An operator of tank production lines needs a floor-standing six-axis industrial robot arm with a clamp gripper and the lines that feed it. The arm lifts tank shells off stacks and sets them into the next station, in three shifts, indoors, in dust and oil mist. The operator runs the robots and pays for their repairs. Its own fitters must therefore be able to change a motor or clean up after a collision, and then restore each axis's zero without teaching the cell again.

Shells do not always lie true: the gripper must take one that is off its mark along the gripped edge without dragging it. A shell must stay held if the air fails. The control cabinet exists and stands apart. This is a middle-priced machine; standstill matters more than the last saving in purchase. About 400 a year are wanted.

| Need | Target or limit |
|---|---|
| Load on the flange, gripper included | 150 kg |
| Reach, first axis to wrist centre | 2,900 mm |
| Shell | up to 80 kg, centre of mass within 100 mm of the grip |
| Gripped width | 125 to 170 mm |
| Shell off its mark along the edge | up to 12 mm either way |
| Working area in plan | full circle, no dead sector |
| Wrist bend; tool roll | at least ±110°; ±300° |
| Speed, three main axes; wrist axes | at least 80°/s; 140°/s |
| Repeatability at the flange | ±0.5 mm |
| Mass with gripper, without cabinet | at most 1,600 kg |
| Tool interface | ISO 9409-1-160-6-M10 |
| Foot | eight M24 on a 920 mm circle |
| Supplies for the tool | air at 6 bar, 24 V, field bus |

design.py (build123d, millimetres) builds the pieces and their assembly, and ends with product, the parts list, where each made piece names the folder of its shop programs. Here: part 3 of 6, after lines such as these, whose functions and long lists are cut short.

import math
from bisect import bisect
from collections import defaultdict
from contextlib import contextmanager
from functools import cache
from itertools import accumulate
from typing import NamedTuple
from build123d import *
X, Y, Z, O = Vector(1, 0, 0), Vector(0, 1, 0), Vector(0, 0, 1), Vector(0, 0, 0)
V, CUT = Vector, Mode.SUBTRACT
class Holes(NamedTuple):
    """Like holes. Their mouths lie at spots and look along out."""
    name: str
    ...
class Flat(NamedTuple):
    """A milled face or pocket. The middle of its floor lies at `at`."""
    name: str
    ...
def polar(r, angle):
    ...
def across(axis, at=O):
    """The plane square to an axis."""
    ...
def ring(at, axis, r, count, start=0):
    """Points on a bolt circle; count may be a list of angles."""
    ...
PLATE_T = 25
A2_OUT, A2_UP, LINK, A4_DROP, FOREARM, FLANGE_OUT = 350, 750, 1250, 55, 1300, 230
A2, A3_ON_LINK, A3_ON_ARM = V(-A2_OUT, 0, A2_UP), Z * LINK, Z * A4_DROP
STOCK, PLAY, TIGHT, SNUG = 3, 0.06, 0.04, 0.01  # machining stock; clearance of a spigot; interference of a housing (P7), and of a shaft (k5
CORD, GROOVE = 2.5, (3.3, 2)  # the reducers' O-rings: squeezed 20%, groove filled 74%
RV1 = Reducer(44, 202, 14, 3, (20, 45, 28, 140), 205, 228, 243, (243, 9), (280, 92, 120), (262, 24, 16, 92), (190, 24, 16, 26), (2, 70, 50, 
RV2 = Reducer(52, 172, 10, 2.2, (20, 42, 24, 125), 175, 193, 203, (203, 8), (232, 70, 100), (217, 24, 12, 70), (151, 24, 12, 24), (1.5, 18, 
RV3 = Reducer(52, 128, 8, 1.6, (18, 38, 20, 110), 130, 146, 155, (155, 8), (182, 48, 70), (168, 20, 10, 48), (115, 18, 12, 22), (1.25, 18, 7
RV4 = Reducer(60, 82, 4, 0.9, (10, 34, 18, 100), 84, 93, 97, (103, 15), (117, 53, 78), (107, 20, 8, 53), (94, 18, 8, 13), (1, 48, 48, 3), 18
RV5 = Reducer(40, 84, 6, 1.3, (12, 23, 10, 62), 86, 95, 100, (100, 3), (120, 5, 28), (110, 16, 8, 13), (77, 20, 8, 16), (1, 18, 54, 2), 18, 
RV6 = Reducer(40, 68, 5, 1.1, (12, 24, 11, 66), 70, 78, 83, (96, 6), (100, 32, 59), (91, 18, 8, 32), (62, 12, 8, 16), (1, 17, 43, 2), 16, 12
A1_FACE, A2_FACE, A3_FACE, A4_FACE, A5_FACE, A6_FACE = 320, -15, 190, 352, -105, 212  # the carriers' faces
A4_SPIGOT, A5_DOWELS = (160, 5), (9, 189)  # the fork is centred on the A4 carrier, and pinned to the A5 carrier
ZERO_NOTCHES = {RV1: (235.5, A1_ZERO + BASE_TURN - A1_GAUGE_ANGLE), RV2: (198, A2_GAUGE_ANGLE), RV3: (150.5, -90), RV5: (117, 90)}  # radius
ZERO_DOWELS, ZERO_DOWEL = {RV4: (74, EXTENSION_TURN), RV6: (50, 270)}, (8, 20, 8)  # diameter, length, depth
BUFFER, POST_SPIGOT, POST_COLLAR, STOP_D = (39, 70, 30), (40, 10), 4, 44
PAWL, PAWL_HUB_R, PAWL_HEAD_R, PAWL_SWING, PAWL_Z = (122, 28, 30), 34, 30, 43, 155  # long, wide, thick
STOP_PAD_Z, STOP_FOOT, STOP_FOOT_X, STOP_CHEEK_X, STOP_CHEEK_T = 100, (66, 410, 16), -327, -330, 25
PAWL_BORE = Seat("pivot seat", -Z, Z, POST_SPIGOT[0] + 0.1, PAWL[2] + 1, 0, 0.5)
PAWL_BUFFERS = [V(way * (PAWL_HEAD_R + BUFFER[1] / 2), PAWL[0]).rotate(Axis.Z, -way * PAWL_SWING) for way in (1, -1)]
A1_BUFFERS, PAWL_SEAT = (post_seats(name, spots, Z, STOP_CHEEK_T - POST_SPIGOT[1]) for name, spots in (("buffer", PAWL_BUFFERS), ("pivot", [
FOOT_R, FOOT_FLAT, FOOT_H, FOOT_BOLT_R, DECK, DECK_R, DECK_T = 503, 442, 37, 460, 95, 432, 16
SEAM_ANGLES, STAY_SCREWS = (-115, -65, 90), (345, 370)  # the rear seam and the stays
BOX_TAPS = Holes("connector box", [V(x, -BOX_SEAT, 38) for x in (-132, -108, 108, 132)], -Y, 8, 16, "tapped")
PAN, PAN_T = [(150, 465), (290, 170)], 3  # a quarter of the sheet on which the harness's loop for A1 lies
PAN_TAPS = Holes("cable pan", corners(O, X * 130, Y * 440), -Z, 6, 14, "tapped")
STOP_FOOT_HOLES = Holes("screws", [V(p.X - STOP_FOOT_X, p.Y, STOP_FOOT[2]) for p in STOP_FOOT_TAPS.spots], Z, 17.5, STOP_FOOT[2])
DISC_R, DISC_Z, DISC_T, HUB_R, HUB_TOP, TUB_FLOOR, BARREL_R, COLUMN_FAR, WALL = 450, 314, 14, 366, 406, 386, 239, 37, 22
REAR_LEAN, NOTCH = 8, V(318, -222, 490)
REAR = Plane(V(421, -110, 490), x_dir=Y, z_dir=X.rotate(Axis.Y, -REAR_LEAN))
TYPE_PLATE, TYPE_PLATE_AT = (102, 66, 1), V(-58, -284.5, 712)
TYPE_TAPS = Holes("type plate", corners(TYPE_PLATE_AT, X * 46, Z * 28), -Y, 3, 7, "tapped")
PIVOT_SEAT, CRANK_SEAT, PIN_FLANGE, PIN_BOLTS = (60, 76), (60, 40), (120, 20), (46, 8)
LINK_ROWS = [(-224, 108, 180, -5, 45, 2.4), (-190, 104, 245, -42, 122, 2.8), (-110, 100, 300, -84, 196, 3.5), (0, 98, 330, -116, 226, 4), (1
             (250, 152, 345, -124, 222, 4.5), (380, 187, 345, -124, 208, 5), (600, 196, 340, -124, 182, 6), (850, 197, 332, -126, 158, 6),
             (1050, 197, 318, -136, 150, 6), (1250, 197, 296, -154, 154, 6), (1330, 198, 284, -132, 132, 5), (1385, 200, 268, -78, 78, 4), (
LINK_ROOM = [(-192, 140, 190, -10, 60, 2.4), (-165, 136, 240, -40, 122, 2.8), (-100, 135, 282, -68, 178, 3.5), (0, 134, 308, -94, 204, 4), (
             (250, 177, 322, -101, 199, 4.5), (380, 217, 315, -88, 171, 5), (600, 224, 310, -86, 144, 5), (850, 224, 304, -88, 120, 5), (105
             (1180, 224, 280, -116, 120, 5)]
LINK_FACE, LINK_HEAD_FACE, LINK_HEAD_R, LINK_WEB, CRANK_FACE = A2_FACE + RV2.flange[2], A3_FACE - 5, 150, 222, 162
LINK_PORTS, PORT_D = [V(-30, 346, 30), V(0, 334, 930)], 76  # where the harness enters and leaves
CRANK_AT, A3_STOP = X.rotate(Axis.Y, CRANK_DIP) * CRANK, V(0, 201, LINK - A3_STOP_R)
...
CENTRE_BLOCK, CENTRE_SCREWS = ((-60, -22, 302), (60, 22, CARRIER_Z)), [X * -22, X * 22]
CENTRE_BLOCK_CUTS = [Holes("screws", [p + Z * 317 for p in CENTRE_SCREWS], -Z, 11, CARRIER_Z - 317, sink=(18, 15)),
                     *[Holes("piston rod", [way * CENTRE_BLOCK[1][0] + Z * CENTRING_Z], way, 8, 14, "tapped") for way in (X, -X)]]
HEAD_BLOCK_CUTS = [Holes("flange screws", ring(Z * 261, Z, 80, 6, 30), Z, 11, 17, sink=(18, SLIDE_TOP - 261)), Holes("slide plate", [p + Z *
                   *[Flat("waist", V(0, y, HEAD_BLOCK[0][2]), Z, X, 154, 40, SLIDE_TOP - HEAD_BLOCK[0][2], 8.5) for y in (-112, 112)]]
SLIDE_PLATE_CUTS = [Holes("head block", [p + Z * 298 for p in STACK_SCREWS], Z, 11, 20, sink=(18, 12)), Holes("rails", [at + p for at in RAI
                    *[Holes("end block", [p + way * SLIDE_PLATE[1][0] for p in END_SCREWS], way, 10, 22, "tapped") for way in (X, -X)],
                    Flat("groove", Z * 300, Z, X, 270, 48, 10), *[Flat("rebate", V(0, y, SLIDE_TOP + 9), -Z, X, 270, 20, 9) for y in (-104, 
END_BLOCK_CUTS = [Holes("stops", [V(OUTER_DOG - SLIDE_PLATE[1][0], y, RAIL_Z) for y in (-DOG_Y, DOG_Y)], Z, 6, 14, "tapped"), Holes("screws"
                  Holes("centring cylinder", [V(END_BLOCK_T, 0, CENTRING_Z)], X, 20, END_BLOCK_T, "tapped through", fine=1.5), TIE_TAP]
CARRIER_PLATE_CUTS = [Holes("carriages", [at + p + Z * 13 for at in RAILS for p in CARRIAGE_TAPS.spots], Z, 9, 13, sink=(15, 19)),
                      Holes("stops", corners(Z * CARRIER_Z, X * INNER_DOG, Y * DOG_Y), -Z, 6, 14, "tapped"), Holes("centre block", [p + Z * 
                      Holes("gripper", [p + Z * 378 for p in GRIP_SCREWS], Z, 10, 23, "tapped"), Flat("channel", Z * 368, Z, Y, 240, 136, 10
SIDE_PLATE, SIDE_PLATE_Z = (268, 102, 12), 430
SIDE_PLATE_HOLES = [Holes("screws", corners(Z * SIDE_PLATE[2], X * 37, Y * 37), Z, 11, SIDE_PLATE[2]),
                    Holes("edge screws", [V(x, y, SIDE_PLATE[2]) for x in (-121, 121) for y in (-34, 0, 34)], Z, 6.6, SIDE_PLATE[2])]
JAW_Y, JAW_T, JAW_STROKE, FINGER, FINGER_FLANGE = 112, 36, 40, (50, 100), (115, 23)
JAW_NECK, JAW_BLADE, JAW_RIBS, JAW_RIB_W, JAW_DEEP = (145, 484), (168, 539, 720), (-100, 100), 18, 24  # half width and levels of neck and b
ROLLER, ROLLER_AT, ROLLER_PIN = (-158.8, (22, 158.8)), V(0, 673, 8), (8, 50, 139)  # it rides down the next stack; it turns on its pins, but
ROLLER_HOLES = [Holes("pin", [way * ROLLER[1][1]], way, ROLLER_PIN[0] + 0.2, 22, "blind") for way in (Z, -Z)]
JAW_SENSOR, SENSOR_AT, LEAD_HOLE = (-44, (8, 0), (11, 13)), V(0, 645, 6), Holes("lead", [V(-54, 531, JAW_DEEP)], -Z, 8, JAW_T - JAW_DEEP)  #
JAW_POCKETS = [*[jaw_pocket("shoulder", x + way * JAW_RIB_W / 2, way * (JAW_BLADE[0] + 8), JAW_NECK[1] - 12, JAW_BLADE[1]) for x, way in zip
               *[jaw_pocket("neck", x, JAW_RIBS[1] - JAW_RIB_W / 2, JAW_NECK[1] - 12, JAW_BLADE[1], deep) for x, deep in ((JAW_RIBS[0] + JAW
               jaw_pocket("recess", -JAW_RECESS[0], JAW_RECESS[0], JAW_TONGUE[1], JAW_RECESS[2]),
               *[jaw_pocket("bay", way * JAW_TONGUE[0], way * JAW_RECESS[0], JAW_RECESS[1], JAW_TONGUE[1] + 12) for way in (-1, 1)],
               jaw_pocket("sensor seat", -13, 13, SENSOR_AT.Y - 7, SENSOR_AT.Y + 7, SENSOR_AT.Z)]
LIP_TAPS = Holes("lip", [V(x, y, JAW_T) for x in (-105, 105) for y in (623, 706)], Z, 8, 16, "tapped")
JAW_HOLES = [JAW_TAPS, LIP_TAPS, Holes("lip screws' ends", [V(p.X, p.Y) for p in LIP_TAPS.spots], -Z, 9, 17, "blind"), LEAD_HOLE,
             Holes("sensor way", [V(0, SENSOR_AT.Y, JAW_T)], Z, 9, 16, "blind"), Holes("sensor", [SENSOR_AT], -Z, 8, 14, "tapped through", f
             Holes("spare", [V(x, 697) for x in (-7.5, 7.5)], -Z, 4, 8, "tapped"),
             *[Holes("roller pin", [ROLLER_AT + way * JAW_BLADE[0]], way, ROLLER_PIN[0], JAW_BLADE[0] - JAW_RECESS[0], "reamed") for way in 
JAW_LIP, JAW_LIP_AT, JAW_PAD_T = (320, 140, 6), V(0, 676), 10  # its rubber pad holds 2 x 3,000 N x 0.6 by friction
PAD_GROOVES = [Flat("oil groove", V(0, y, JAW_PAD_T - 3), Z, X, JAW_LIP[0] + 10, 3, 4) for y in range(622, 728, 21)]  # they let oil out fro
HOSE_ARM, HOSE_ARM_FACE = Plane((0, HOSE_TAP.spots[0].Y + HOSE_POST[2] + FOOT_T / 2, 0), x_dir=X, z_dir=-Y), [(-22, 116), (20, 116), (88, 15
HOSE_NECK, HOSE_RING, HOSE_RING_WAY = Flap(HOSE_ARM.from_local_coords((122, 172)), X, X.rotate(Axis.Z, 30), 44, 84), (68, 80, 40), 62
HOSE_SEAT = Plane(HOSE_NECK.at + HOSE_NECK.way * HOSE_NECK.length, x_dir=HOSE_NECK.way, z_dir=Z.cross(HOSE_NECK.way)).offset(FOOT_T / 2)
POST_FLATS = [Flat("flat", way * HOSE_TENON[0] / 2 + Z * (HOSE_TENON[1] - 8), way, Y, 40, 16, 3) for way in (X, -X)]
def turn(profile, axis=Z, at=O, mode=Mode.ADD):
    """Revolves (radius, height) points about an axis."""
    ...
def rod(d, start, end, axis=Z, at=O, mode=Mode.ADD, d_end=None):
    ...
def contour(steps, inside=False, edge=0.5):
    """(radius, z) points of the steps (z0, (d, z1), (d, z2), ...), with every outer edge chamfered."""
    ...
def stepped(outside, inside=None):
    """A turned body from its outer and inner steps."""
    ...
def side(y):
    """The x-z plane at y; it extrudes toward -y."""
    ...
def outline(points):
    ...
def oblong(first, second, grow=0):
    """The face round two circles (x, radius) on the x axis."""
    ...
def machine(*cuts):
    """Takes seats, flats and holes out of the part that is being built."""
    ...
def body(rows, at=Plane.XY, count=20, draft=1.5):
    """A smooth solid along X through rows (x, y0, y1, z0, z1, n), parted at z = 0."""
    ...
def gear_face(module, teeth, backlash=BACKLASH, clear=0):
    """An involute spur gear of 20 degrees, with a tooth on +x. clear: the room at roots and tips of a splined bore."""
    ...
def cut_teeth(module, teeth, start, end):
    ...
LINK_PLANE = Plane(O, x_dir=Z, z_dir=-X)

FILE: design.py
@cache
def link_skin():
    with BuildPart() as part:
        add(body(LINK_ROWS, LINK_PLANE, 40))
        hub = RV2.flange[0] + 3
        turn([(0, LINK_FACE - STOCK), (hub, LINK_FACE - STOCK), (hub, 120), (hub - 6, 134), (hub - 22, 144), (0, 160)], Y)
        rod(2 * LINK_HEAD_R - 6, LINK_HEAD_FACE - STOCK, 235, Y, A3_ON_LINK)
        for at in A2_STOPS:
            extrude(Plane(at - Y * STOCK, x_dir=at - Y * LINK_FACE, z_dir=Y) * oblong((-70, 66), (0, 46)), STOP_SEAT[1] + STOCK + 6, dir=Y)
        rod(134, 118, CRANK_FACE + STOCK, Y, CRANK_AT, d_end=124)
        for at in LINK_PORTS:
            rod(150, -30, STOCK, Y, at, d_end=126)
    return part.part


@cache
def link_rooms():
    with BuildPart() as inside:
        add(body(LINK_ROOM, LINK_PLANE, 30))
        rod(326, 180, 340, Y, A3_ON_LINK, CUT)
        for at in LINK_PORTS:
            rod(PORT_D + 14, -60, 20, Y, at, d_end=PORT_D - 4)
    with BuildPart() as shoulder:
        rod(2 * RV2.body - 4, LINK_FACE - 20, LINK_FACE + 29, Y, d_end=2 * RV2.body - 8)
    with BuildPart() as elbow:
        rod(254, LINK_WEB + STOCK, 330, Y, A3_ON_LINK, d_end=262)
    with BuildPart() as crank:
        rod(CRANK_SEAT[0] - 7, CRANK_FACE - CRANK_SEAT[1] + 4, CRANK_FACE + 20, Y, CRANK_AT)
    return inside.part, shoulder.part, elbow.part, crank.part


def link_casting():
    return link_skin() - link_rooms()


def make_link_arm():
    with BuildPart() as part:
        add(link_casting())
        machine(*LINK_CUTS)
    return part.part


@cache
def arm_skin():
    with BuildPart() as part:
        add(body(ARM_ROWS, Plane.XZ))
        add(body(FIN_ROWS, Plane.XZ))
        for y, length, height, r in A3_PAD:
            with BuildSketch(side(y)):
                with Locations((0, A4_DROP)):
                    RectangleRounded(length, height, r)
        loft()
        turn([(0, 0), (187, 0), (184, A3_SEAT + STOCK), (0, A3_SEAT + STOCK)], Y, A3_ON_ARM)
        for at in A3_EARS:
            lug = Plane(at, x_dir=at - A3_ON_ARM - Y * A3_SEAT, z_dir=Y)
            loft([lug.offset(y) * oblong((-57, 50), (0, 34), grow) for y, grow in ((-35, 1), (STOCK, 0))])
        rod(2 * RV3.body - 9, 76, A3_SEAT + 10, Y, A3_ON_ARM, CUT, 2 * RV3.body - 5)
        with BuildSketch(Plane.YZ.offset(ARM_REAR + STOCK)):
            RectangleRounded(*REAR_FLANGE)
        extrude(amount=-26)
        for y, shrink in ((-POST_PAD[1] / 2, 2), (0, 0), (POST_PAD[1] / 2, 2)):
            with BuildSketch(side(y)):
                with Locations((POST_AT.X, POST_AT.Z + STOCK + 2 - 40)):
                    RectangleRounded(POST_PAD[0] - 2 * shrink, 80 - 2 * shrink, 4)
        loft(ruled=True)
    return part.part


@cache
def arm_room():
    with BuildPart() as part:
        add(body(ARM_ROOM, Plane.XZ, 24))
        add(body(FIN_ROOM, Plane.XZ, 10))
        with BuildSketch(side(-127)):
            with Locations((0, A4_DROP)):
                RectangleRounded(176, 166, 26)
        extrude(amount=45, dir=Y)
        add(rod(330, 5, 58, Y, A3_ON_ARM, Mode.PRIVATE).split(Plane.YZ.offset(BULKHEAD - WALL - 1), Keep.BOTTOM))
        rod(2 * RV3.flange[0] - 14, 56, 140, Y, A3_ON_ARM, CUT)
        rod(60, 40, 57, Y, A3_ON_ARM, CUT, 70)  # boss of the A3 pinion's bearing
        rod(40, -POST_SPIGOT[1] - A3_BUFFERS[-1].depth, 0, Y, A3_EARS[0], CUT, 48)  # boss of the front buffer's thread
        with BuildSketch(Plane.YZ.offset(BULKHEAD)):
            RectangleRounded(BELT_ROOM[0], BELT_ROOM[1] - 30, 50)
        with BuildSketch(Plane.YZ.offset(ARM_REAR + 40)):
            RectangleRounded(BELT_ROOM[0] + 6, BELT_ROOM[1] + 20, 50)
        loft()
        rod(68, 80, BULKHEAD + 5, X)
    return part.part


def arm_casting():
    return arm_skin() - arm_room()


def make_arm():
    with BuildPart() as part:
        add(arm_casting())
        machine(*ARM_CUTS)
    return part.part


@cache
def fork_skin():
    with BuildPart() as part:
        add(body(FORK_ROWS))
        with BuildSketch(side(CHEEK_GAP)):
            add(outline(THROAT))
        extrude(amount=2 * CHEEK_GAP, mode=CUT)
        turn([(0, CHEEK_FACE - STOCK), (CHEEK_R, CHEEK_FACE - STOCK), (CHEEK_R + 2, -CHEEK_GAP + 1), (90, -CHEEK_GAP + 2), (88, A5_FACE + STOCK), (0, A5_FACE + STOCK)], Y)
        loft([side(CHEEK_GAP - 3) * oblong(*BELT_CASE, 6), side(CASE_RIM + STOCK) * oblong(*BELT_CASE)])
        rod(72, 96, CHEEK_GAP, Y, X * CROSS_5)  # wall of the A5 cross shaft's bore, between neck and belt case
        for seat in A5_BUFFERS:
            rod(A5_BUFFER[0] + 6, 0, A5_BUFFER[1], seat.out, seat.spots[0], CUT, A5_BUFFER[0] + 10)
    return part.part


@cache
def fork_rooms():
    with BuildPart() as bevels:
        add(body(FORK_ROOM, count=12))
        with BuildSketch(side(CHEEK_GAP + 16)):
            with Locations((15, 0)):
                add(outline(THROAT))
        extrude(amount=2 * CHEEK_GAP + 60, mode=CUT)
        rod(58, 140, NOSE_FACE, X, mode=CUT, d_end=54)
        for x in (CROSS_6, CROSS_5):
            rod(56, 49, 100, Y, X * x, CUT, 60)
            rod(34, 40, CASE_FLOOR + STOCK, Y, X * x)
        for seat in A5_BUFFERS:
            rod(A5_BUFFER[0] + 12, -19, A5_BUFFER[1], seat.out, seat.spots[0], CUT, A5_BUFFER[0] + 28)
        rod(122, 315, A4_FACE + 30, X)
    with BuildPart() as belts:
        extrude(side(CASE_FLOOR) * oblong(*BELT_CASE, -CASE_WALL), 80, dir=Y)
        loft([side(y) * oblong((CROSS_6, RETAINER[0]), (CROSS_5, RETAINER[0]), grow) for y, grow in ((CASE_FLOOR, 3), (CASE_FLOOR + STOCK, 2))], mode=CUT)
        for face in IDLER_FACES:
            rod(face.d - 4, 0, STOCK, Y, face.at, CUT, face.d - 6)
    with BuildPart() as cheek:
        rod(124, CHEEK_FACE - 20, A5_FACE + 20, Y)
    return bevels.part, belts.part, cheek.part


def fork_casting():
    return fork_skin() - fork_rooms()


def make_wrist_fork():
    with BuildPart() as part:
        add(fork_casting())
        machine(*FORK_CUTS, CARRIER_PAD, *A5_BUFFERS)
    return part.part


@cache
def hand_skin():
    with BuildPart() as part:
        with BuildSketch():
            with BuildLine():
                crown = Spline(*HAND_BARREL)
                Polyline(crown @ 1, (0, HAND_FAR + STOCK), (0, HAND_SEAT - STOCK), (HAND_BARREL[0][0], HAND_SEAT - STOCK), crown @ 0)
            make_face()
        revolve(axis=Axis.Y)
        turn(HAND_NECK)
    return part.part


@cache
def hand_room():
    with BuildPart() as part:
        turn([(0, -150), (RV5.body - 3, -150), (RV5.body - 4, -39), (86, -36), (78, 10), (60, 48), (0, 48)], Y)
        neck = turn([(0, 40), (46, 40), (58, 88), (72, 109), (68, 116), (0, 116)], mode=Mode.PRIVATE)
        add(neck.split(side(HAND_SEAT + 25), Keep.BOTTOM))  # clear of the A5 threads
        rod(56, 49, 125, mode=CUT, d_end=62)  # boss of the A6 pinion's bearings
        rod(35, 30, HAND_NOSE + 20)
    return part.part


def hand_casting():
    return hand_skin() - hand_room()


def make_swing_body():
    with BuildPart() as part:
        add(hand_casting())
        machine(*HAND_CUTS, *HAND_FILL, *HAND_DRAIN)
    return part.part

# ---- Made pieces

def plate(face, thickness, *holes):
    """A flat piece; holes: (diameter, places)."""
    cut = [Pos(V(p).X, V(p).Y) * Face(Wire.make_circle(d / 2)) for d, places in holes for p in places]
    return extrude(face - cut if cut else face, thickness, dir=Z)


def rounded(face, r):
    return face.fillet_2d(r, face.vertices())


def slab(low, high, mode=Mode.ADD):
    return add(Pos(low) * Solid.make_box(*(V(high) - V(low))), mode=mode)


def folded(points, thickness, radius):
    """The section of a sheet bent along points, the middle of its thickness."""
    line = Wire.make_polygon(points, close=False)
    sides = [[V(p) + (a + b) * (way * thickness / 2 / (1 + a.dot(b))) for p, a, b in zip(points, normals[:1] + normals, normals + normals[-1:])]
             for normals in [[Z.cross(e % 0) for e in line.order_edges()]] for way in (1, -1)]
    face = outline(sides[0] + sides[1][::-1])
    for k in range(1, len(points) - 1):
        left = (V(points[k]) - V(points[k - 1])).cross(V(points[k + 1]) - V(points[k])).Z > 0
        for corner, inner in ((sides[0][k], left), (sides[1][k], not left)):
            face = face.fillet_2d(radius + thickness * (not inner), [face.vertices().sort_by_distance(corner)[0]])
    return face


def flap(f, thickness, radius):
    """Adds a flange with its bend, and a tongue that roots it in the sheet."""
    plane = Plane(f.at, x_dir=f.out, z_dir=f.out.cross(f.way))
    extrude(plane * folded([(-5 * thickness, 0), (0, 0), polar(f.length, f.out.get_angle(f.way))], thickness, radius), f.width / 2, both=True)


def key_seat(d, z, key=KEY):
    return Flat("key seat", V(round(d) / 2 - key[3], 0, z), X, Z, key[2], key[0], key[3] + 0.1, key[0] / 2 - 0.01)


def keyway(d, start, end, key=KEY):
    add(Pos(0, -key[0] / 2, start) * Solid.make_box(keyway_depth(d, key), key[0], end - start), mode=CUT)


def keyway_depth(d, key=KEY):
    return d / 2 + key[1] - key[3] + 0.3


def turned(outside, inside=None, cuts=(), teeth=None):
    with BuildPart() as part:
        stepped(outside, inside)
        if teeth:
            cut_teeth(*teeth)
        machine(*cuts)
    return part.part


def toothed_step(steps, k, module, teeth):
    """Module, teeth, from and to of the k-th step."""
    return module, teeth, steps[k - 1][1] if k > 1 else steps[0], steps[k][1]


def make_floor_plate():
    with BuildPart() as part:
        plate(rounded(outline(FLOOR_PLATE), 15), PLATE_T, (26, ANCHORS))
        machine(*FLOOR_TAPS)
    return part.part


def drum_segment(arc):
    with BuildPart() as part:
        for top, low, start, end, added in drum_bands(arc):
            inside, outside = (0, DRUM_T) if added else (-1, DRUM_T + 1)
            points = [on_drum(down, out).rotate(Axis.Z, start) for down, out in ((top, inside), (low, inside), (low, outside), (top, outside))]
            revolve(Face(Wire.make_polygon(points)), Axis.Z, end - start, mode=Mode.ADD if added else CUT)
        machine(*tab_holes(arc))
    return part.part


def make_drum_front():
    return drum_segment(FRONT_ARC)


def make_drum_side():
    return drum_segment(SIDE_ARC)


def make_drum_stay():
    with BuildPart() as part:
        extrude(side(STAY_W / 2) * folded([(p.X, p.Z) for p in DRUM_STAY], STAY_T, STAY_T), STAY_W, dir=-Y)
        machine(Holes("deck", [V(r, 0, DECK + STAY_T) for r in STAY_SCREWS], Z, 7, STAY_T), SEAM_TAPS)
    return part.part


def make_seam_strap():
    with BuildPart() as part:
        plate(rounded(Face.make_rect(*STRAP[:2]), 2), STRAP[2], (6.6, [(x, 0) for x in STRAP_HOLES]))
    return part.part


def make_connector_box():
    with BuildPart() as part:
        extrude(side(-340) * folded(BOX_SECTION, BOX_T, BOX_T), 300, dir=-Y)
        low, knee, high = ((PANEL.origin.Y + (z - PANEL.origin.Z) * math.tan(math.radians(BOX_LEAN)), z) for z in (BOX_SIDE[0][1], BOX_TOP - 4 * BOX_T, BOX_TOP))
        shape = [low, *BOX_SIDE, (BOX_SIDE[-1][0], BOX_TOP), high, (high[0], BOX_TOP - 2 * BOX_T), knee]
        extrude(Plane.YZ * outline(shape), BOX_W, both=True, mode=Mode.INTERSECT)
        rod(810, BOX_TOP - BOX_T - 1, BOX_TOP + 1, mode=CUT)
        machine(Flat("hatch", HATCH_AT - Z * BOX_T, Z, X, HATCH[0] - 40, HATCH[1] - 30, BOX_T, 8),
                *[Flat("window", s.origin, -s.z_dir, s.x_dir, *BOX_WINDOW[:2], BOX_T, BOX_WINDOW[2]) for s in SIDE_BOXES],
                Holes("pointer", [POINTER_AT], Z, 6.6, BOX_T), *BOX_NUTS)
    return part.part


def make_box_frame():
    with BuildPart() as part:
        with BuildSketch():
            RectangleRounded(*PANEL_SIZE, 5)
            RectangleRounded(PANEL_SIZE[0] - 2 * FRAME_WEB, PANEL_SIZE[1] - 2 * FRAME_WEB, 8, mode=CUT)
        extrude(amount=FRAME_T)
        machine(PANEL_TAPS)
    return part.part


def make_box_foot():
    with BuildPart() as part:
        with BuildSketch():
            with Locations((0, 2 + BOX_FOOT[1] / 2)):
                RectangleRounded(*BOX_FOOT[:2], 3)
            with Locations([(p.X, p.Z) for p in BOX_TAPS.spots]):
                Circle(4.5, mode=CUT)
            with Locations((TRANSIT_AT.X, TRANSIT_AT.Z)):
                Circle(TRANSIT[1] / 2, mode=CUT)
        extrude(amount=BOX_FOOT[2])
        machine(BOX_EARTH)
    return part.part


def make_cable_pan():
    with BuildPart() as part:
        half = PAN + [(x, -y) for x, y in PAN[::-1]]
        plate(rounded(outline(half + [(-x, -y) for x, y in half]), 20), PAN_T, (6.6, PAN_TAPS.spots))
    return part.part


def make_box_floor():
    with BuildPart() as part:
        plate(Face.make_rect(*BOX_FLOOR), BOX_T)
    return part.part


def make_box_back():
    with BuildPart() as part:
        extrude(Plane.YZ * folded([(p.Y, p.Z) for p in BOX_BACK], BOX_T, BOX_T), BOX_FOOT[0] / 2, both=True)
        out = X.cross(BOX_BACK[2] - BOX_BACK[1]).normalized()
        machine(Holes("corners", [BOX_BACK[2] + out * BOX_T + X * way * BOX_FOOT[0] / 2 for way in (1, -1)], out, 2 * BOX_T, 2 * BOX_T))
    return part.part


def gasket(size, r, web, screws):
    with BuildPart() as part:
        plate(rounded(Face.make_rect(*size[:2]), r) - rounded(Face.make_rect(size[0] - 2 * web, size[1] - 2 * web), 3), GASKET_T, (5.5, screws))
    return part.part


def make_panel_gasket():
    return gasket(PANEL_SIZE, 5, FRAME_WEB, PANEL_TAPS.spots)


def make_lid_gasket():
    return gasket(SIDE_BOX, SIDE_BOX_R, 14, LID_SCREWS)


def make_hatch_gasket():
    return gasket(HATCH, 4, 15, HATCH_SCREWS)


def make_connector_plate():
    with BuildPart() as part:
        plate(rounded(Face.make_rect(*PANEL_SIZE), 5), BOX_T, (5.5, PANEL_TAPS.spots), (ROUND_CUTOUT, PANEL_SOCKETS), *((d, [at]) for at, d in PANEL_BLANKS), (FITTING_HOLE, [PANEL_AIR]))
        machine(Flat("signal socket", PANEL_SIGNAL, Z, Y, *socket_window(SIGNAL_SOCKET), BOX_T, 3), *SOCKET_TAPS)
    return part.part


def side_box(*cuts):
    with BuildPart() as part:
        with BuildSketch():
            RectangleRounded(*SIDE_BOX[:2], SIDE_BOX_R)
            offset(amount=-SIDE_BOX_WALL, mode=CUT)
        extrude(amount=SIDE_BOX[2])
        machine(*cuts)
    return part.part


def make_power_box():
    return side_box(POWER_WINDOW, POWER_TAPS)


def make_converter_box():
    return side_box(*DATA_HOLES)


def box_lid(*holes):
    with BuildPart() as part:
        plate(rounded(Face.make_rect(*SIDE_BOX[:2]), SIDE_BOX_R), LID_T, (5.5, LID_SCREWS), *holes)
    return part.part


def make_power_lid():
    return box_lid()


def make_converter_lid():
    return box_lid((STANDOFF_HOLES.d, BOARD_SCREWS))


def make_converter_board():
    with BuildPart() as part:
        plate(Face.make_rect(*BOARD[:2]), BOARD[2], (3.2, BOARD_SCREWS))
    return part.part


def make_box_hatch():
    with BuildPart() as part:
        plate(rounded(Face.make_rect(*HATCH[:2]), 4), HATCH[2], (5.5, HATCH_SCREWS))
    return part.part


def make_zero_pointer():
    return turned(POINTER)


def make_cable_tube():
    with BuildPart() as part:
        rod(CABLE_TUBE[0], *CABLE_TUBE[2:])
        rod(*CABLE_TUBE[1:], mode=CUT)
    return part.part


def make_a1_pinion():
    return turned(A1_PINION, cuts=[key_seat(STUB, STUB_KEY, BIG_KEY)], teeth=toothed_step(A1_PINION, 1, RV1.gears[0], A1_PINION_TEETH))


def make_a2_pinion():
    return turned(A2_PINION, cuts=[key_seat(STUB, STUB_KEY, BIG_KEY)], teeth=toothed_step(A2_PINION, 1, *RV2.gears[:2]))


def make_a3_pinion():
    return turned(A3_PINION, cuts=[key_seat(STUB, STUB_KEY, BIG_KEY)], teeth=toothed_step(A3_PINION, 1, *RV3.gears[:2]))


def make_rear_cover():
    with BuildPart() as part:
        extrude(REAR_PANEL * Face.make_rect(*PANEL_FLAT), REAR_COVER_T / 2, both=True)
        for wall in REAR_WALLS:
            flap(wall, REAR_COVER_T, REAR_COVER_T)
        heel = REAR_PANEL.from_local_coords((0, -PANEL_FLAT[1] / 2, -REAR_WALLS[-1].length))
        cheek = outline([*REAR_CHEEK, (heel.X, heel.Z), (REAR.origin.X + REAR_COVER_H / 2, REAR_CHEEK[0][1])])
        extrude(side(NOTCH.Y) * cheek.fillet_2d(10, cheek.vertices().group_by(Axis.X)[0]), REAR_COVER_T, dir=-Y)
        machine(*REAR_COVER_HOLES)
    return part.part


def make_cover_collar():
    return make_ring(*COVER_COLLAR)


def make_shoulder_band():
    with BuildPart() as part:
        with BuildSketch(Plane.XZ.rotated((0, 0, 180 - BAND_ARC / 2))):
            with Locations((BAND[0], RV2.flange[2] - BAND[2])):
                Rectangle(BAND[1], BAND[2], align=Align.MIN)
        revolve(revolution_arc=BAND_ARC)
        machine(*BAND_SCREWS)
    return part.part


def make_type_plate():
    with BuildPart() as part:
        plate(rounded(Face.make_rect(*TYPE_PLATE[:2]), 4), TYPE_PLATE[2], (3.4, [across(-Y, TYPE_PLATE_AT).to_local_coords(p) for p in TYPE_TAPS.spots]))
    return part.part


def make_stop_foot():
    with BuildPart() as part:
        plate(rounded(Face.make_rect(*STOP_FOOT[:2]), 12), STOP_FOOT[2])
        machine(STOP_FOOT_HOLES)
    return part.part


def stop_cheek_outline():
    half, top, foot = PAWL_BUFFERS[0].X + 32, PAWL_BUFFERS[0].Y + 32, STOP_PAD_Z + STOP_FOOT[2] - PAWL_Z
    face = outline([(-half, foot), (half, foot), (half, top), (-half, top)])
    return face.fillet_2d(32, face.vertices().group_by(Axis.Y)[-1])


def make_stop_cheek():
    with BuildPart() as part:
        extrude(stop_cheek_outline(), STOP_CHEEK_T, dir=-Z)
        machine(*A1_BUFFERS, *PAWL_SEAT)
    return part.part


def make_stop_pawl():
    with BuildPart() as part:
        with BuildSketch() as profile:
            Circle(PAWL_HUB_R)
            Rectangle(PAWL[1], PAWL[0], align=(Align.CENTER, Align.MIN))
            with Locations((0, PAWL[0])):
                Circle(PAWL_HEAD_R)
            fillet([v for v in profile.vertices() if abs(abs(v.X) - PAWL[1] / 2) < 0.01], 4)
        extrude(amount=PAWL[2])
        machine(PAWL_BORE)
    return part.part


def make_pawl_pivot():
    return turned(*PAWL_PIVOT)


def make_a1_stop_pin():
    return turned(A1_STOP_PIN)


def make_stop_pin():
    return turned(STOP_PIN)


def make_elbow_stop():
    return turned(ELBOW_STOP, cuts=[ELBOW_STOP_HOLES])


def make_buffer_post():
    return turned(*BUFFER_POST)


def make_motor_plate():
    with BuildPart() as part:
        plate(rounded(Face.make_rect(*REAR_FLANGE[:2]), REAR_FLANGE[2]), ARM_PLATE_T)
        machine(*MOTOR_PLATE_CUTS)
    return part.part


def make_arm_extension():
    with BuildPart() as part:
        turn(EXTENSION_OUTSIDE + EXTENSION_INSIDE[::-1])
        machine(*EXTENSION_CUTS)
    return part.part


def make_inner_shaft():
    with BuildPart() as part:
        rod(INNER_D, *INNER_SHAFT)
        machine(SPLINE_SOCKET, *(key_seat(INNER_D, z) for z in INNER_KEYS))
    return part.part


def make_spline_stub():
    with BuildPart() as part:
        stepped(SPLINE_STUB)
        cut_teeth(*A6_SPLINE, 0, SPLINE_STUB[-1][1])
    return part.part


def hollow_shaft(d, span, keys, needles, grooves=()):
    with BuildPart() as part:
        rod(d, *span)
        rod(needles[1] - 0.8, *span, mode=CUT)
        for start in (span[0], span[1] - needles[2]):
            rod(needles[1], start, start + needles[2], mode=CUT)
        for z in grooves:
            groove(d / 2, z + CIRCLIP_GROOVE / 2, d - CIRCLIP[0], CIRCLIP_GROOVE)
        machine(*(key_seat(d, z) for z in keys))
    return part.part


def make_middle_shaft():
    return hollow_shaft(MIDDLE_D, MIDDLE_SHAFT, MIDDLE_KEYS, SMALL_NEEDLES)


def make_outer_shaft():
    return hollow_shaft(OUTER_D, OUTER_SHAFT, OUTER_KEYS, LARGE_NEEDLES, CIRCLIP_GROOVES)


def make_a4_sun_gear():
    return turned(*A4_SUN, SUN_SCREWS, toothed_step(A4_SUN[0], 1, *RV4.gears[:2]))


def make_seal_plate():
    return turned(*SEAL_PLATE)


def with_nose(profile):
    (_, tip), (r, _), *rest = profile
    return [(PULLEY_NOSE[0] / 2, tip), (r, tip + PULLEY_NOSE[1]), *rest]


def pulley_shaft_keys(axis):
    return [key_seat(MOTOR_BORE, MOTOR_PULLEYS[axis] + PULLEY_W / 2), key_seat(SMALL_STUB, STUB_KEY)]


def pulley_shaft(axis):
    with BuildPart() as part:
        steps = PULLEY_SHAFTS[axis]
        turn([(0, steps[0]), *with_nose(contour(steps)), (0, steps[-1][1])])
        machine(*pulley_shaft_keys(axis))
    return part.part


def make_a4_pulley_shaft():
    return pulley_shaft("A4")


def make_a5_pulley_shaft():
    return pulley_shaft("A5")


def retainer(size, taps):
    with BuildPart() as part:
        plate(Face(Wire.make_circle(size[1] / 2)), size[2], (size[0], [O]), (5.5, [across(taps.out).to_local_coords(p) for p in taps.spots]))
    return part.part


def make_rear_retainer():
    return retainer(REAR_RETAINER, REAR_RETAINER_TAPS)


def make_nose_retainer():
    return retainer(NOSE_RETAINER, NOSE_RETAINER_TAPS)


def make_gear_spacer():
    return make_ring(*GEAR_SPACER)


def make_sleeve_spacer():
    return make_ring(*SLEEVE_SPACER)


def bevel_gap(z):
    """Half of a tooth space of the mitre gears in the plane z, from the root to beyond the tip: involutes on the back cone, running to the apex."""
    pitch = BEVEL_MODULE * BEVEL_TEETH / 2
    back = pitch * math.sqrt(2)
    base, points = back * math.cos(math.radians(20)), []
    for rise in (-BEVEL_MODULE, 0, 1.25 * BEVEL_MODULE):
        roll, roll_0 = (math.tan(a) - a for a in (math.acos(base / (back + rise)), math.radians(20)))
        half = math.pi / 2 / BEVEL_TEETH + (roll - roll_0 + 0.12 / back) * math.sqrt(2)
        points.append(polar(z * (back + rise) / (back - rise), math.degrees(half)))
    return [(points[0][0] - points[0][1], 0), *points]


def bevel_gear(bore):
    with BuildPart() as part:
        turn(BEVEL_BLANK + BEVEL_HUBS[bore] + contour((BEVEL_FRONT, (bore - HUB_GRIP, BEVEL_BACK)), True)[::-1])
        sections = []
        for z in (BEVEL_FRONT - 1, BEVEL_BACK - 4):
            root, *left = (V(*p, z) for p in bevel_gap(z))
            right = [V(p.X, -p.Y, z) for p in left]
            sections.append(Wire([Edge.make_three_point_arc(right[0], root, left[0]), Edge.make_three_point_arc(*left), Edge.make_line(left[2], right[2]), Edge.make_three_point_arc(*right[::-1])]))
        gap = Solid.make_loft(sections, ruled=True)
        with PolarLocations(0, BEVEL_TEETH, 180 / BEVEL_TEETH):
            add(gap, mode=CUT)
        keyway(bore, BEVEL_FRONT, BEVEL_BACK)
    return part.part


def make_bevel_gear():
    return bevel_gear(round(INNER_D))


def make_hollow_bevel_gear():
    return bevel_gear(round(MIDDLE_D))


def make_bearing_plate():
    return turned(*BEARING_PLATE)


def pulley_keys(steps):
    """The key seats of a shaft with a bevel gear at one end and a pulley at the other."""
    return [key_seat(steps[1][0], z) for z in (BEVEL_KEY, steps[-1][1] - PULLEY_W / 2)]


def make_a6_cross_shaft():
    return turned(CROSS_SHAFTS[0], cuts=pulley_keys(CROSS_SHAFTS[0]))


def make_a5_cross_shaft():
    return turned(CROSS_SHAFTS[1], cuts=pulley_keys(CROSS_SHAFTS[1]))


def make_a6_sleeve():
    return turned(*SLEEVE, pulley_keys(SLEEVE[0]))


def make_trunnion():
    return turned(*TRUNNION, [TRUNNION_HOLES])


def make_a5_pinion():
    return turned(A5_SHAFT, cuts=[key_seat(INNER_D, WRIST_BELT_5 + PULLEY_W / 2)], teeth=toothed_step(A5_SHAFT, 2, *RV5.gears[:2]))


def make_a6_pinion():
    return turned(A6_PINION, cuts=[key_seat(INNER_D, BEVEL_KEY)], teeth=toothed_step(A6_PINION, 6, *RV6.gears[:2]))


def make_bearing_retainer():
    with BuildPart() as part:
        plate(oblong((CROSS_6, RETAINER[0]), (CROSS_5, RETAINER[0])), RETAINER[1], (36, [(CROSS_6, 0), (CROSS_5, 0)]), (5.5, [(p.X, p.Z) for p in RETAINER_TAPS.spots]))
    return part.part


def make_idler_eccentric():
    return turned(IDLER, cuts=IDLER_HOLES)


def make_a6_idler_spacer():
    return make_ring(*IDLER_SPACER, IDLER_LIFTS[0])


def make_a5_idler_spacer():
    return make_ring(*IDLER_SPACER, IDLER_LIFTS[1])


def make_belt_cover():
    with BuildPart() as part:
        plate(oblong(*BELT_CASE), COVER_T)
        machine(*COVER_CUTS)
    return part.part


def make_side_disc():
    return turned(*SIDE_DISC, [DISC_HOLES, DISC_TAPS])


def make_tool_flange():
    return turned(*TOOL_FLANGE, [FLANGE_HOLES, TOOL_TAPS, TOOL_PIN])


def make_gauge_plate():
    with BuildPart() as part:
        plate(rounded(Face.make_rect(*GAUGE[:2]), 5), GAUGE[2], (5.5, [(x, 0) for x in GAUGE_SCREWS]))
        machine(CARTRIDGE_TAP)
    return part.part


def make_cylinder_head():
    with BuildPart() as part:
        slab((-HEAD[0] / 2, -HEAD[1] / 2, HEAD[2]), (HEAD[0] / 2, HEAD[1] / 2, HEAD[3]))
        machine(HEAD_BORE, *HEAD_SEATS, *PORT_FACES, *HEAD_HOLES)
    return part.part


def barrel_profiles(stock=0):
    """Outside and bore; the mouth has a lead-in for the seals."""
    outside, bore, start, end = BARREL
    r = bore / 2 - stock
    return contour((start, (outside, end))), [(bore / 2 + 0.5, start), (r, start + 0.5 + stock), (r, end - 3 * (1 + stock)), (bore / 2 + 1, end)]


def make_cylinder_barrel():
    with BuildPart() as part:
        outside, inside = barrel_profiles()
        turn(outside + inside[::-1])
        machine(*BARREL_HOLES)
    return part.part


def make_oil_pipe():
    with BuildPart() as part:
        with BuildLine():
            FilletPolyline(*OIL_PIPE, radius=PIPE_BEND)
        with BuildSketch(Plane(OIL_PIPE[0])):
            Circle(PIPE[0] / 2)
            Circle(PIPE[0] / 2 - PIPE[1], mode=CUT)
        sweep()
    return part.part

def make_rod_gland():
    return turned(*GLAND, [GLAND_HOLES])


def make_piston():
    return turned(*PISTON)


def make_piston_rod():
    return turned(ROD_STEPS, cuts=ROD_TAPS)


def rod_eye_blank():
    with BuildPart() as part:
        x, z = EYE_R * EYE_FLANK.X, EYE_R * EYE_FLANK.Z
        with BuildSketch(Plane.XZ):
            with BuildLine():
                Polyline((-x, z), (-EYE_R / 2, ROD[1]), (EYE_R / 2, ROD[1]), (x, z))
                ThreePointArc((x, z), (0, EYE_R), (-x, z))
            make_face()
        extrude(amount=EYE_W / 2, both=True)
    return part.part


def make_rod_eye():
    with BuildPart() as part:
        add(rod_eye_blank())
        machine(EYE_BORE, EYE_TAP, *EYE_GREASE)
    return part.part


def end_tap(steps):
    return Holes("end screw", [Z * steps[-1][1]], Z, 12, 24, "tapped")


def pin_holes(steps):
    return Holes("flange screws", ring(Z * (steps[2][1] - 12.5), Z, *PIN_BOLTS), Z, 13.5, PIN_FLANGE[1] - 12.5, sink=(20, 12.5))


def make_pivot_spacer():
    return make_ring(*PIVOT_SPACER)


def make_pivot_pin():
    return turned(PIVOT_PIN, cuts=[end_tap(PIVOT_PIN), pin_holes(PIVOT_PIN)])


def make_crank_pin():
    return turned(CRANK_PIN, cuts=[end_tap(CRANK_PIN), pin_holes(CRANK_PIN)])


def make_pin_washer():
    with BuildPart() as part:
        plate(Face(Wire.make_circle(PIN_WASHER[0] / 2)), PIN_WASHER[1], (13.5, [O]))
    return part.part


def hood_section(inset=0):
    """Two flat sides, and two gabled roofs with round ridges."""
    half, r, slope = HOOD[1] / 2 - inset, HOOD[2] - inset, math.radians(HOOD_SLOPE)
    ridge = HOOD[0] / 2 - HOOD[2] + r / math.sin(slope)
    crease = ridge - half / math.tan(slope)
    face = outline([(ridge, 0), (crease, half), (-crease, half), (-ridge, 0), (-crease, -half), (crease, -half)])
    face = face.fillet_2d(HOOD_CREASE - inset, [v for v in face.vertices() if abs(v.Y) > 1])
    return face.fillet_2d(r, [v for v in face.vertices() if abs(v.Y) < 1])


def hood_taper(inset=0):
    return Plane((0, -HOOD[1] / 2, HOOD_TAPER[0]), x_dir=X, z_dir=(-Y).rotate(Axis.X, HOOD_TAPER[1])).offset(-inset)


def hood_body(inset=0):
    with BuildPart() as part:
        extrude(Plane.XY.offset(HOOD_Z[0] + inset) * hood_section(inset), HOOD_Z[1] - HOOD_Z[0] - 2 * inset, dir=Z)
        fillet(part.edges().filter_by(Axis.Z, reverse=True), HOOD_EDGE - inset)
        split(bisect_by=hood_taper(inset), keep=Keep.BOTTOM)
        middle, r, length = HOOD_DISH
        with BuildSketch(Plane(middle, x_dir=Z, z_dir=X)):
            Ellipse(length + inset, r + inset)
            split(bisect_by=Plane.XZ, keep=Keep.BOTTOM)
        revolve(axis=Axis(middle, Z), mode=CUT)
    return part.part


def make_balancer_hood():
    with BuildPart() as part:
        add(hood_body())
        add(hood_body(HOOD_WALL), mode=CUT)
        machine(*HOOD_CUTS)
    return part.part


def make_hood_lid():
    with BuildPart() as part:
        plate(hood_section(-LID_RIM), HOOD_LID_T, (9, STAYS))
        split(bisect_by=side(LID_RIM - HOOD[1] / 2), keep=Keep.BOTTOM)
    return part.part


def make_hood_stay():
    return turned(STAY, cuts=STAY_TAPS)


def make_post_foot():
    with BuildPart() as part:
        plate(rounded(Face.make_rect(*POST_PAD), 4), FOOT_T, (9, [p - POST_AT for p in POST_TAPS.spots]))
    return part.part


def make_dress_post():
    with BuildPart() as part:
        with BuildSketch():
            RectangleRounded(POST_TUBE, POST_TUBE, POST_R)
            offset(amount=-POST_WALL, mode=CUT)
        extrude(amount=2 * POST_LENGTH)
        split(bisect_by=Plane(Z * POST_LENGTH, z_dir=Z.rotate(Axis.Y, -TRAY_TILT)), keep=Keep.BOTTOM)
        machine(POST_CLAMP_TAPS)
    return part.part


def make_post_head():
    with BuildPart() as part:
        plate(rounded(Face.make_rect(*HEAD_PLATE), 4), FOOT_T)
        machine(HEAD_TAPS)
    return part.part


def make_ring_bracket():
    with BuildPart() as part:
        with BuildSketch() as face:
            Circle(SOCKET[0][1][0] / 2)
            add(outline(RING_ARM))
        plate(face.face(), FOOT_T, (SOCKET[1][1][0], [O]))
        machine(RING_TAPS)
    return part.part


def make_hose_bracket():
    with BuildPart() as part:
        extrude(HOSE_ARM * outline(HOSE_ARM_FACE), FOOT_T / 2, both=True)
        flap(HOSE_NECK, FOOT_T, 1.5 * FOOT_T)
        rod(HOSE_RING[1], -FOOT_T, 0, HOSE_SEAT.z_dir, HOSE_SEAT.origin)
        machine(Holes("hose", [HOSE_SEAT.origin], HOSE_SEAT.z_dir, HOSE_RING_WAY, FOOT_T), Holes("screw", [HOSE_TAP.spots[0] + Y * HOSE_POST[2]], -Y, 11, FOOT_T))
    return part.part


def make_hose_ring():
    return make_ring(*HOSE_RING)


def make_ring_spacer():
    with BuildPart() as part:
        add(make_ring(*HOSE_POST))
        machine(*POST_FLATS)
    return part.part


def make_interface_plate():
    with BuildPart() as part:
        with BuildSketch(INTERFACE) as face:
            add(outline(INTERFACE_FACE))
            fillet([face.vertices().sort_by_distance(INTERFACE_FACE[k])[0] for k in (2, 3, 4, 7, 8, 9)], 14)
            with Locations(INTERFACE_THROAT[0]):
                Circle(INTERFACE_THROAT[1], mode=CUT)
        extrude(amount=INTERFACE_T / 2, both=True)
        for flange in (INTERFACE_FOOT, INTERFACE_SHELF):
            flap(flange, INTERFACE_T, INTERFACE_BEND)
        machine(Holes("post screws", [p + Z * (FOOT_T + INTERFACE_T) for p in POST_TAPS.spots[:2]], Z, 9, INTERFACE_T), *INTERFACE_HOLES, *INTERFACE_TAPS)
    return part.part


def make_dress_tray():
    with BuildPart() as part:
        x0, x1, y0, _ = TRAY
        extrude(Plane.YZ.offset(x0) * folded(TRAY_SECTION, TRAY_T, 1.5 * TRAY_T), x1 - x0, dir=X)
        with Locations((x0, y0, -50)):  # the tab carries only the valve plate
            Box(VALVE_PLATE_AT.X - VALVE_PLATE[0] / 2 - x0, 14, 60, align=Align.MIN, mode=CUT)
        machine(Holes("post", [V(p.X, p.Y, TRAY_T) for p in HEAD_TAPS.spots], Z, 9, TRAY_T),
                Holes("pillars", [V(p.X, p.Y + HOUSING_AT.Y, TRAY_T) for p in HOUSING_SCREWS], Z, 6.6, TRAY_T), *TRAY_HOLES)
    return part.part


def make_valve_plate():
    with BuildPart() as part:
        plate(rounded(Face.make_rect(*VALVE_PLATE[:2]), 8), VALVE_PLATE[2], (5.5, VALVE_PLATE_SCREWS))
        machine(REGULATOR_HOLES)
    return part.part


def housing_body(inset=0):
    with BuildPart() as part:
        extrude(Plane.XY.offset(-20) * oblong(*HOUSING, -inset), HOUSING_H + 20 - inset, dir=Z)
        fillet(part.edges().group_by(Axis.Z)[-1], HOUSING_H + 4 - inset)
        split(bisect_by=Plane.XY)
    return part.part


def housing_shell():
    with BuildPart() as part:
        extrude(oblong(*HOUSING, HOUSING_RIM), HOUSING_WALL, dir=Z)
        add(housing_body())
        add(housing_body(HOUSING_WALL), mode=CUT)
        split(bisect_by=Plane.YZ.offset(HOUSING[0][0]))
    return part.part


def make_dress_housing():
    with BuildPart() as part:
        add(housing_shell())
        machine(*HOUSING_HOLES)
    return part.part


def make_pillar():
    return turned(PILLAR, cuts=PILLAR_TAPS)


def make_hose_collar():
    return turned(*COLLAR, [*COLLAR_TAPS, COLLAR_RODS])


def make_hose_slide():
    return turned(*HOSE_SLIDE, [SLIDE_HOLES, SLIDE_STOP_HOLES])


def make_rod_holder():
    return turned(*ROD_HOLDER, [*HOLDER_TAPS, HOLDER_RODS])


def make_slide_rod():
    return make_ring(*SLIDE_ROD)


def make_slide_stop():
    return make_ring(*SLIDE_STOP)


def make_slide_spring():
    wire, outside, *_, fitted = SLIDE_SPRING
    return make_ring(outside - 2 * wire, outside, fitted)


def make_tool_adapter():
    return turned(ADAPTER, cuts=[ADAPTER_HOLES, ADAPTER_SLOT])


def block(box, cuts):
    with BuildPart() as part:
        slab(*box)
        machine(*cuts)
    return part.part


def make_head_block():
    return block(HEAD_BLOCK, HEAD_BLOCK_CUTS)


def make_slide_plate():
    return block(SLIDE_PLATE, SLIDE_PLATE_CUTS)


def end_block_outline():
    face = outline(END_BLOCK + [(-y, z) for y, z in END_BLOCK[::-1]])
    return Plane.YZ * face.fillet_2d(10, [v for v in face.vertices() if abs(v.X) <= END_BLOCK[3][0]])


def make_end_block():
    with BuildPart() as part:
        extrude(end_block_outline(), END_BLOCK_T, dir=X)
        machine(*END_BLOCK_CUTS)
    return part.part


def make_centre_block():
    return block(CENTRE_BLOCK, CENTRE_BLOCK_CUTS)


def make_carrier_plate():
    return block(CARRIER_PLATE, CARRIER_PLATE_CUTS)


def make_slide_dog():
    return turned(DOG, cuts=DOG_CUTS)


def make_gripper_side_plate():
    with BuildPart() as part:
        plate(rounded(Face.make_rect(*SIDE_PLATE[:2]), 3), SIDE_PLATE[2], (52, [O]))
        machine(*SIDE_PLATE_HOLES)
    return part.part


def jaw_outline():
    half = [JAW_NECK, (JAW_NECK[0], JAW_BLADE[1]), JAW_BLADE[:2], JAW_BLADE[::2]]
    return rounded(outline(half + [(-x, y) for x, y in half[::-1]]), 8.5)


def make_jaw_plate():
    with BuildPart() as part:
        plate(jaw_outline(), JAW_T)
        machine(*JAW_POCKETS, *JAW_HOLES)
    return part.part


def jaw_lining(thickness, screw_holes):
    with BuildPart() as part:
        plate(Pos(JAW_LIP_AT) * rounded(Face.make_rect(*JAW_LIP[:2]), 6), thickness, (screw_holes, LIP_TAPS.spots), (16, [SENSOR_AT]))
    return part.part


def make_jaw_lip():
    return jaw_lining(JAW_LIP[2], 9)


def make_jaw_pad():
    with BuildPart() as part:
        add(jaw_lining(JAW_PAD_T, 16))
        machine(*PAD_GROOVES)
    return part.part


def make_jaw_bar():
    return turned(ROLLER, cuts=ROLLER_HOLES)


# ---- Bought pieces

CAP_HEADS = {3: (5.5, 2.5), 4: (7, 3), 5: (8.5, 4), 6: (10, 5), 8: (13, 6), 10: (16, 8), 12: (18, 10), 16: (24, 14)}  # head, key


def hexagon(flats, start, end, mode=Mode.ADD):
    extrude(Plane.XY.offset(start) * outline([polar(flats / math.sqrt(3), a) for a in range(0, 360, 60)]), end - start, dir=Z, mode=mode)


def make_screw(d, length):
    with BuildPart() as part:
        head, key = CAP_HEADS[d]
        tip = min(0.12 * d, 0.6)
        turn([(0, -length), (d / 2 - tip, -length), (d / 2, tip - length), (d / 2, 0), (head / 2, 0), (head / 2, 0.9 * d), (head / 2 - 0.09 * d, d), (0, d)])
        hexagon(key, 0.45 * d, d, CUT)
    return part.part


def make_button_screw():
    with BuildPart() as part:
        with BuildSketch(Plane.XZ):
            with BuildLine():
                Polyline((2.5, 3.3), (0, 3.3), (0, -12), (2.4, -12), (3, -11.4), (3, 0), (5.25, 0), (5.25, 0.5))
                RadiusArc((5.25, 0.5), (2.5, 3.3), -6)
            make_face()
        revolve()
        hexagon(4, 1.2, 3.3, CUT)
    return part.part


def make_foot_bolt():
    with BuildPart() as part:
        rod(24, -65, 0)
        hexagon(36, 0, 15)
    return part.part


def make_nut(d, flats, high):
    with BuildPart() as part:
        hexagon(flats, 0, high)
        rod(d, 0, high, mode=CUT)
    return part.part


def make_lock_nut():
    with BuildPart() as part:
        hexagon(8, 0, 4.7)
        rod(7.5, 4.7, 6.2, d_end=6.4)
        rod(5, 0, 6.2, mode=CUT)
    return part.part


def make_clinch_nut():
    with BuildPart() as part:
        turn([(2.5, -0.9), (3.2, -0.9), (3.2, 0), (4.35, 0), (4.35, 2), (2.5, 2)])
    return part.part


def make_o_ring(bore, cord):
    with BuildPart() as part:
        Torus((bore + cord) / 2, cord / 2)
    return part.part


def make_reducer_o_ring(rv, k):
    return make_o_ring(2 * rv.o_rings[k][0] - CORD, CORD)


def groove(r, z, wide, high):
    turn([(r + i * wide / 2, z + j * high / 2) for i, j in ((-1, -1), (1, -1), (1, 1), (-1, 1))], mode=CUT)


def make_ring(bore, outside, width):
    """A washer, bush, seal or bearing ring."""
    with BuildPart() as part:
        turn([(bore / 2, 0), (outside / 2, 0), (outside / 2, width), (bore / 2, width)])
    return part.part


def make_circlip():  # its eyes are left off
    with BuildPart() as part:
        add(make_ring(*CIRCLIP))
        machine(Flat("gap", Y * CIRCLIP[1] / 2, Z, Y, 20, 8, CIRCLIP[2]))
    return part.part


def make_bearing_ring(bore, outside, width, inner):  # the balls or rollers are a rib of the inner ring, and left out of the narrow bearings
    seat, gap = (bore / 2, 0) if inner else (outside / 2, 0.05)
    race, track = (round(bore + share * (outside - bore), 1) / 2 + gap for share in (0.32, 0.68))
    low, high = width / 4 - gap, 3 * width / 4 + gap
    rib = [(race, low), (track, low), (track, high), (race, high)] if width >= 10 else []
    with BuildPart() as part:
        turn([(seat, 0), (race, 0), *rib, (race, width), (seat, width)])
    return part.part


def make_needle_bearing(bore, outside, width):
    return make_ring(bore + 0.06, outside + TIGHT, width)


def make_stud(d, length):
    return turned((-length, (d, 0)))


def make_dowel(d, length):
    return turned((0, (d, length)))


def make_key(key):
    with BuildPart() as part:
        with BuildSketch(Plane.YZ):
            SlotOverall(key[2] - 0.1, key[0], rotation=90)
        extrude(amount=key[1])
    return part.part


def tip_radius(teeth):
    return BELT_PITCH * teeth / math.tau - CORD_LIFT


def make_pulley(teeth, bore, flanged=False):
    with BuildPart() as part:
        r, (wide, deep), end = tip_radius(teeth), BELT_GROOVE, PULLEY_W + GUIDE_T
        with BuildSketch(Plane.XY.offset(-GUIDE_T)):
            Circle(r)
            with PolarLocations(r, teeth):
                SlotOverall(2 * deep, wide, mode=CUT)
        extrude(amount=end + GUIDE_T)
        for z in (-GUIDE_T, PULLEY_W) * flanged:
            rod(2 * r + 6, z, z + GUIDE_T)
        rod(round(bore) - HUB_GRIP, -GUIDE_T, end, mode=CUT)
        keyway(round(bore), -GUIDE_T, end)
    return part.part


def make_belt(span, teeth_0, teeth_1):  # its back alone, without the teeth
    with BuildPart() as part:
        wheels = [(x, tip_radius(teeth) + 0.05) for x, teeth in ((0, teeth_0), (span, teeth_1))]
        extrude(oblong(*wheels, BELT[1]) - oblong(*wheels), BELT[0], dir=Z)
    return part.part


def disc_levels(rv):
    _, flange, disc, _ = rv.levels
    return flange + 1, flange + 2 + disc, flange + 3 + 2 * disc


def eccentric(rv):
    return rv.journal + 2 * rv.throw + 4


def case_holes(rv):
    r, count, d, z = rv.case_bolts
    return Holes("case", ring(Z * z, Z, r, count, 180 / count * (rv in (RV4, RV5))), -Z, d + 1, rv.flange[2] - z, sink=(CAP_HEADS[d][0] + 1, z))


def carrier_taps(rv):
    r, count, d, depth = rv.carrier_bolts
    return Holes("carrier", ring(O, Z, r, count), -Z, d, depth, "tapped through")


def band_taps():
    return [h._replace(spots=[p - h.out * BAND[1] for p in h.spots], d=6, depth=12, kind="tapped through") for h in BAND_SCREWS]


def make_reducer_case(rv, turned_by):
    with BuildPart() as part:
        first, _, last = disc_levels(rv)
        (nose, start), (flange, low, high), end = rv.nose, rv.flange, rv.levels[3]
        spigot = rv.body - (PLAY if rv.body > 200 else PLAY / 2)
        turn([(rv.race, start), (nose, start), (nose, low), (flange, low), (flange, high), (spigot, high), (spigot, end - 1), (rv.body - 1, end),
              (rv.race, end), (rv.race, last - 0.5), (rv.pin_circle, last - 0.5), (rv.pin_circle, first - 0.5), (rv.race, first - 0.5)])
        with BuildSketch(Plane.XY.offset(first - 0.5)):
            with PolarLocations(rv.pin_circle, rv.pins, -turned_by):
                Circle(rv.pin_d / 2)
        extrude(amount=last - first)
        groove(*rv.o_rings[1], *GROOVE[::-1])
        machine(case_holes(rv), *(band_taps() if rv is RV2 else []))
        if rv in ZERO_NOTCHES:
            face = start if ZERO_NOTCHES[rv][0] < nose else low
            turn([(0, 0), (2.5, 0), (0, 2)], Z, V(*polar(*ZERO_NOTCHES[rv]), face), CUT)
    return part.part


def make_reducer_carrier(rv):
    with BuildPart() as part:
        recess, flange, _, end = rv.levels
        module, _, teeth, cranks = rv.gears
        rod(2 * rv.carrier - PLAY, 0, flange)
        if rv.carrier_bolts[0] > rv.carrier:
            rod(2 * rv.nose[0], 0, rv.carrier_bolts[3])
            machine(case_holes(rv))
            rod(A4_SPIGOT[0] - PLAY / 2, -A4_SPIGOT[1], 0)
        for at in ring(O, Z, rv.crank_circle, cranks, 180 / cranks):
            rod(eccentric(rv) - 2 * rv.throw - 1, flange, end, Z, at)
        rod(2 * rv.carrier - PLAY, disc_levels(rv)[2], end)
        rod(2 * rv.crank_circle + module * (teeth + 2) + 3, -A4_SPIGOT[1], recess, mode=CUT)
        groove(*rv.o_rings[0], *GROOVE)
        machine(Holes("centre", [O], -Z, 2 * rv.bore, end), Holes("cranks", ring(O, Z, rv.crank_circle, cranks), -Z, rv.journal, end), carrier_taps(rv))
        if rv in ZERO_DOWELS:
            machine(Holes("zero dowel", [V(*polar(*ZERO_DOWELS[rv]), end)], Z, ZERO_DOWEL[0], ZERO_DOWEL[2]))
        if rv is RV5:
            machine(Holes("dowels", ring(O, Z, rv.carrier_bolts[0], A5_DOWELS), -Z, CHEEK_DOWELS.d, 11))
    return part.part


def make_reducer_crank(rv, sun_turn=0):
    with BuildPart() as part:
        module, sun, teeth, _ = rv.gears
        recess, _, disc, end = rv.levels
        extrude(Pos(0, 0, 1.5) * Rot(0, 0, 180 + (180 - sun_turn * sun) / teeth) * gear_face(module, teeth), recess - 1.6, dir=Z)
        rod(rv.journal - PLAY, recess - 1, end)
        for z, way in zip(disc_levels(rv), (1, -1)):
            rod(eccentric(rv) - PLAY, z - 0.4, z + disc + 0.4, Z, X * way * rv.throw)
    return part.part
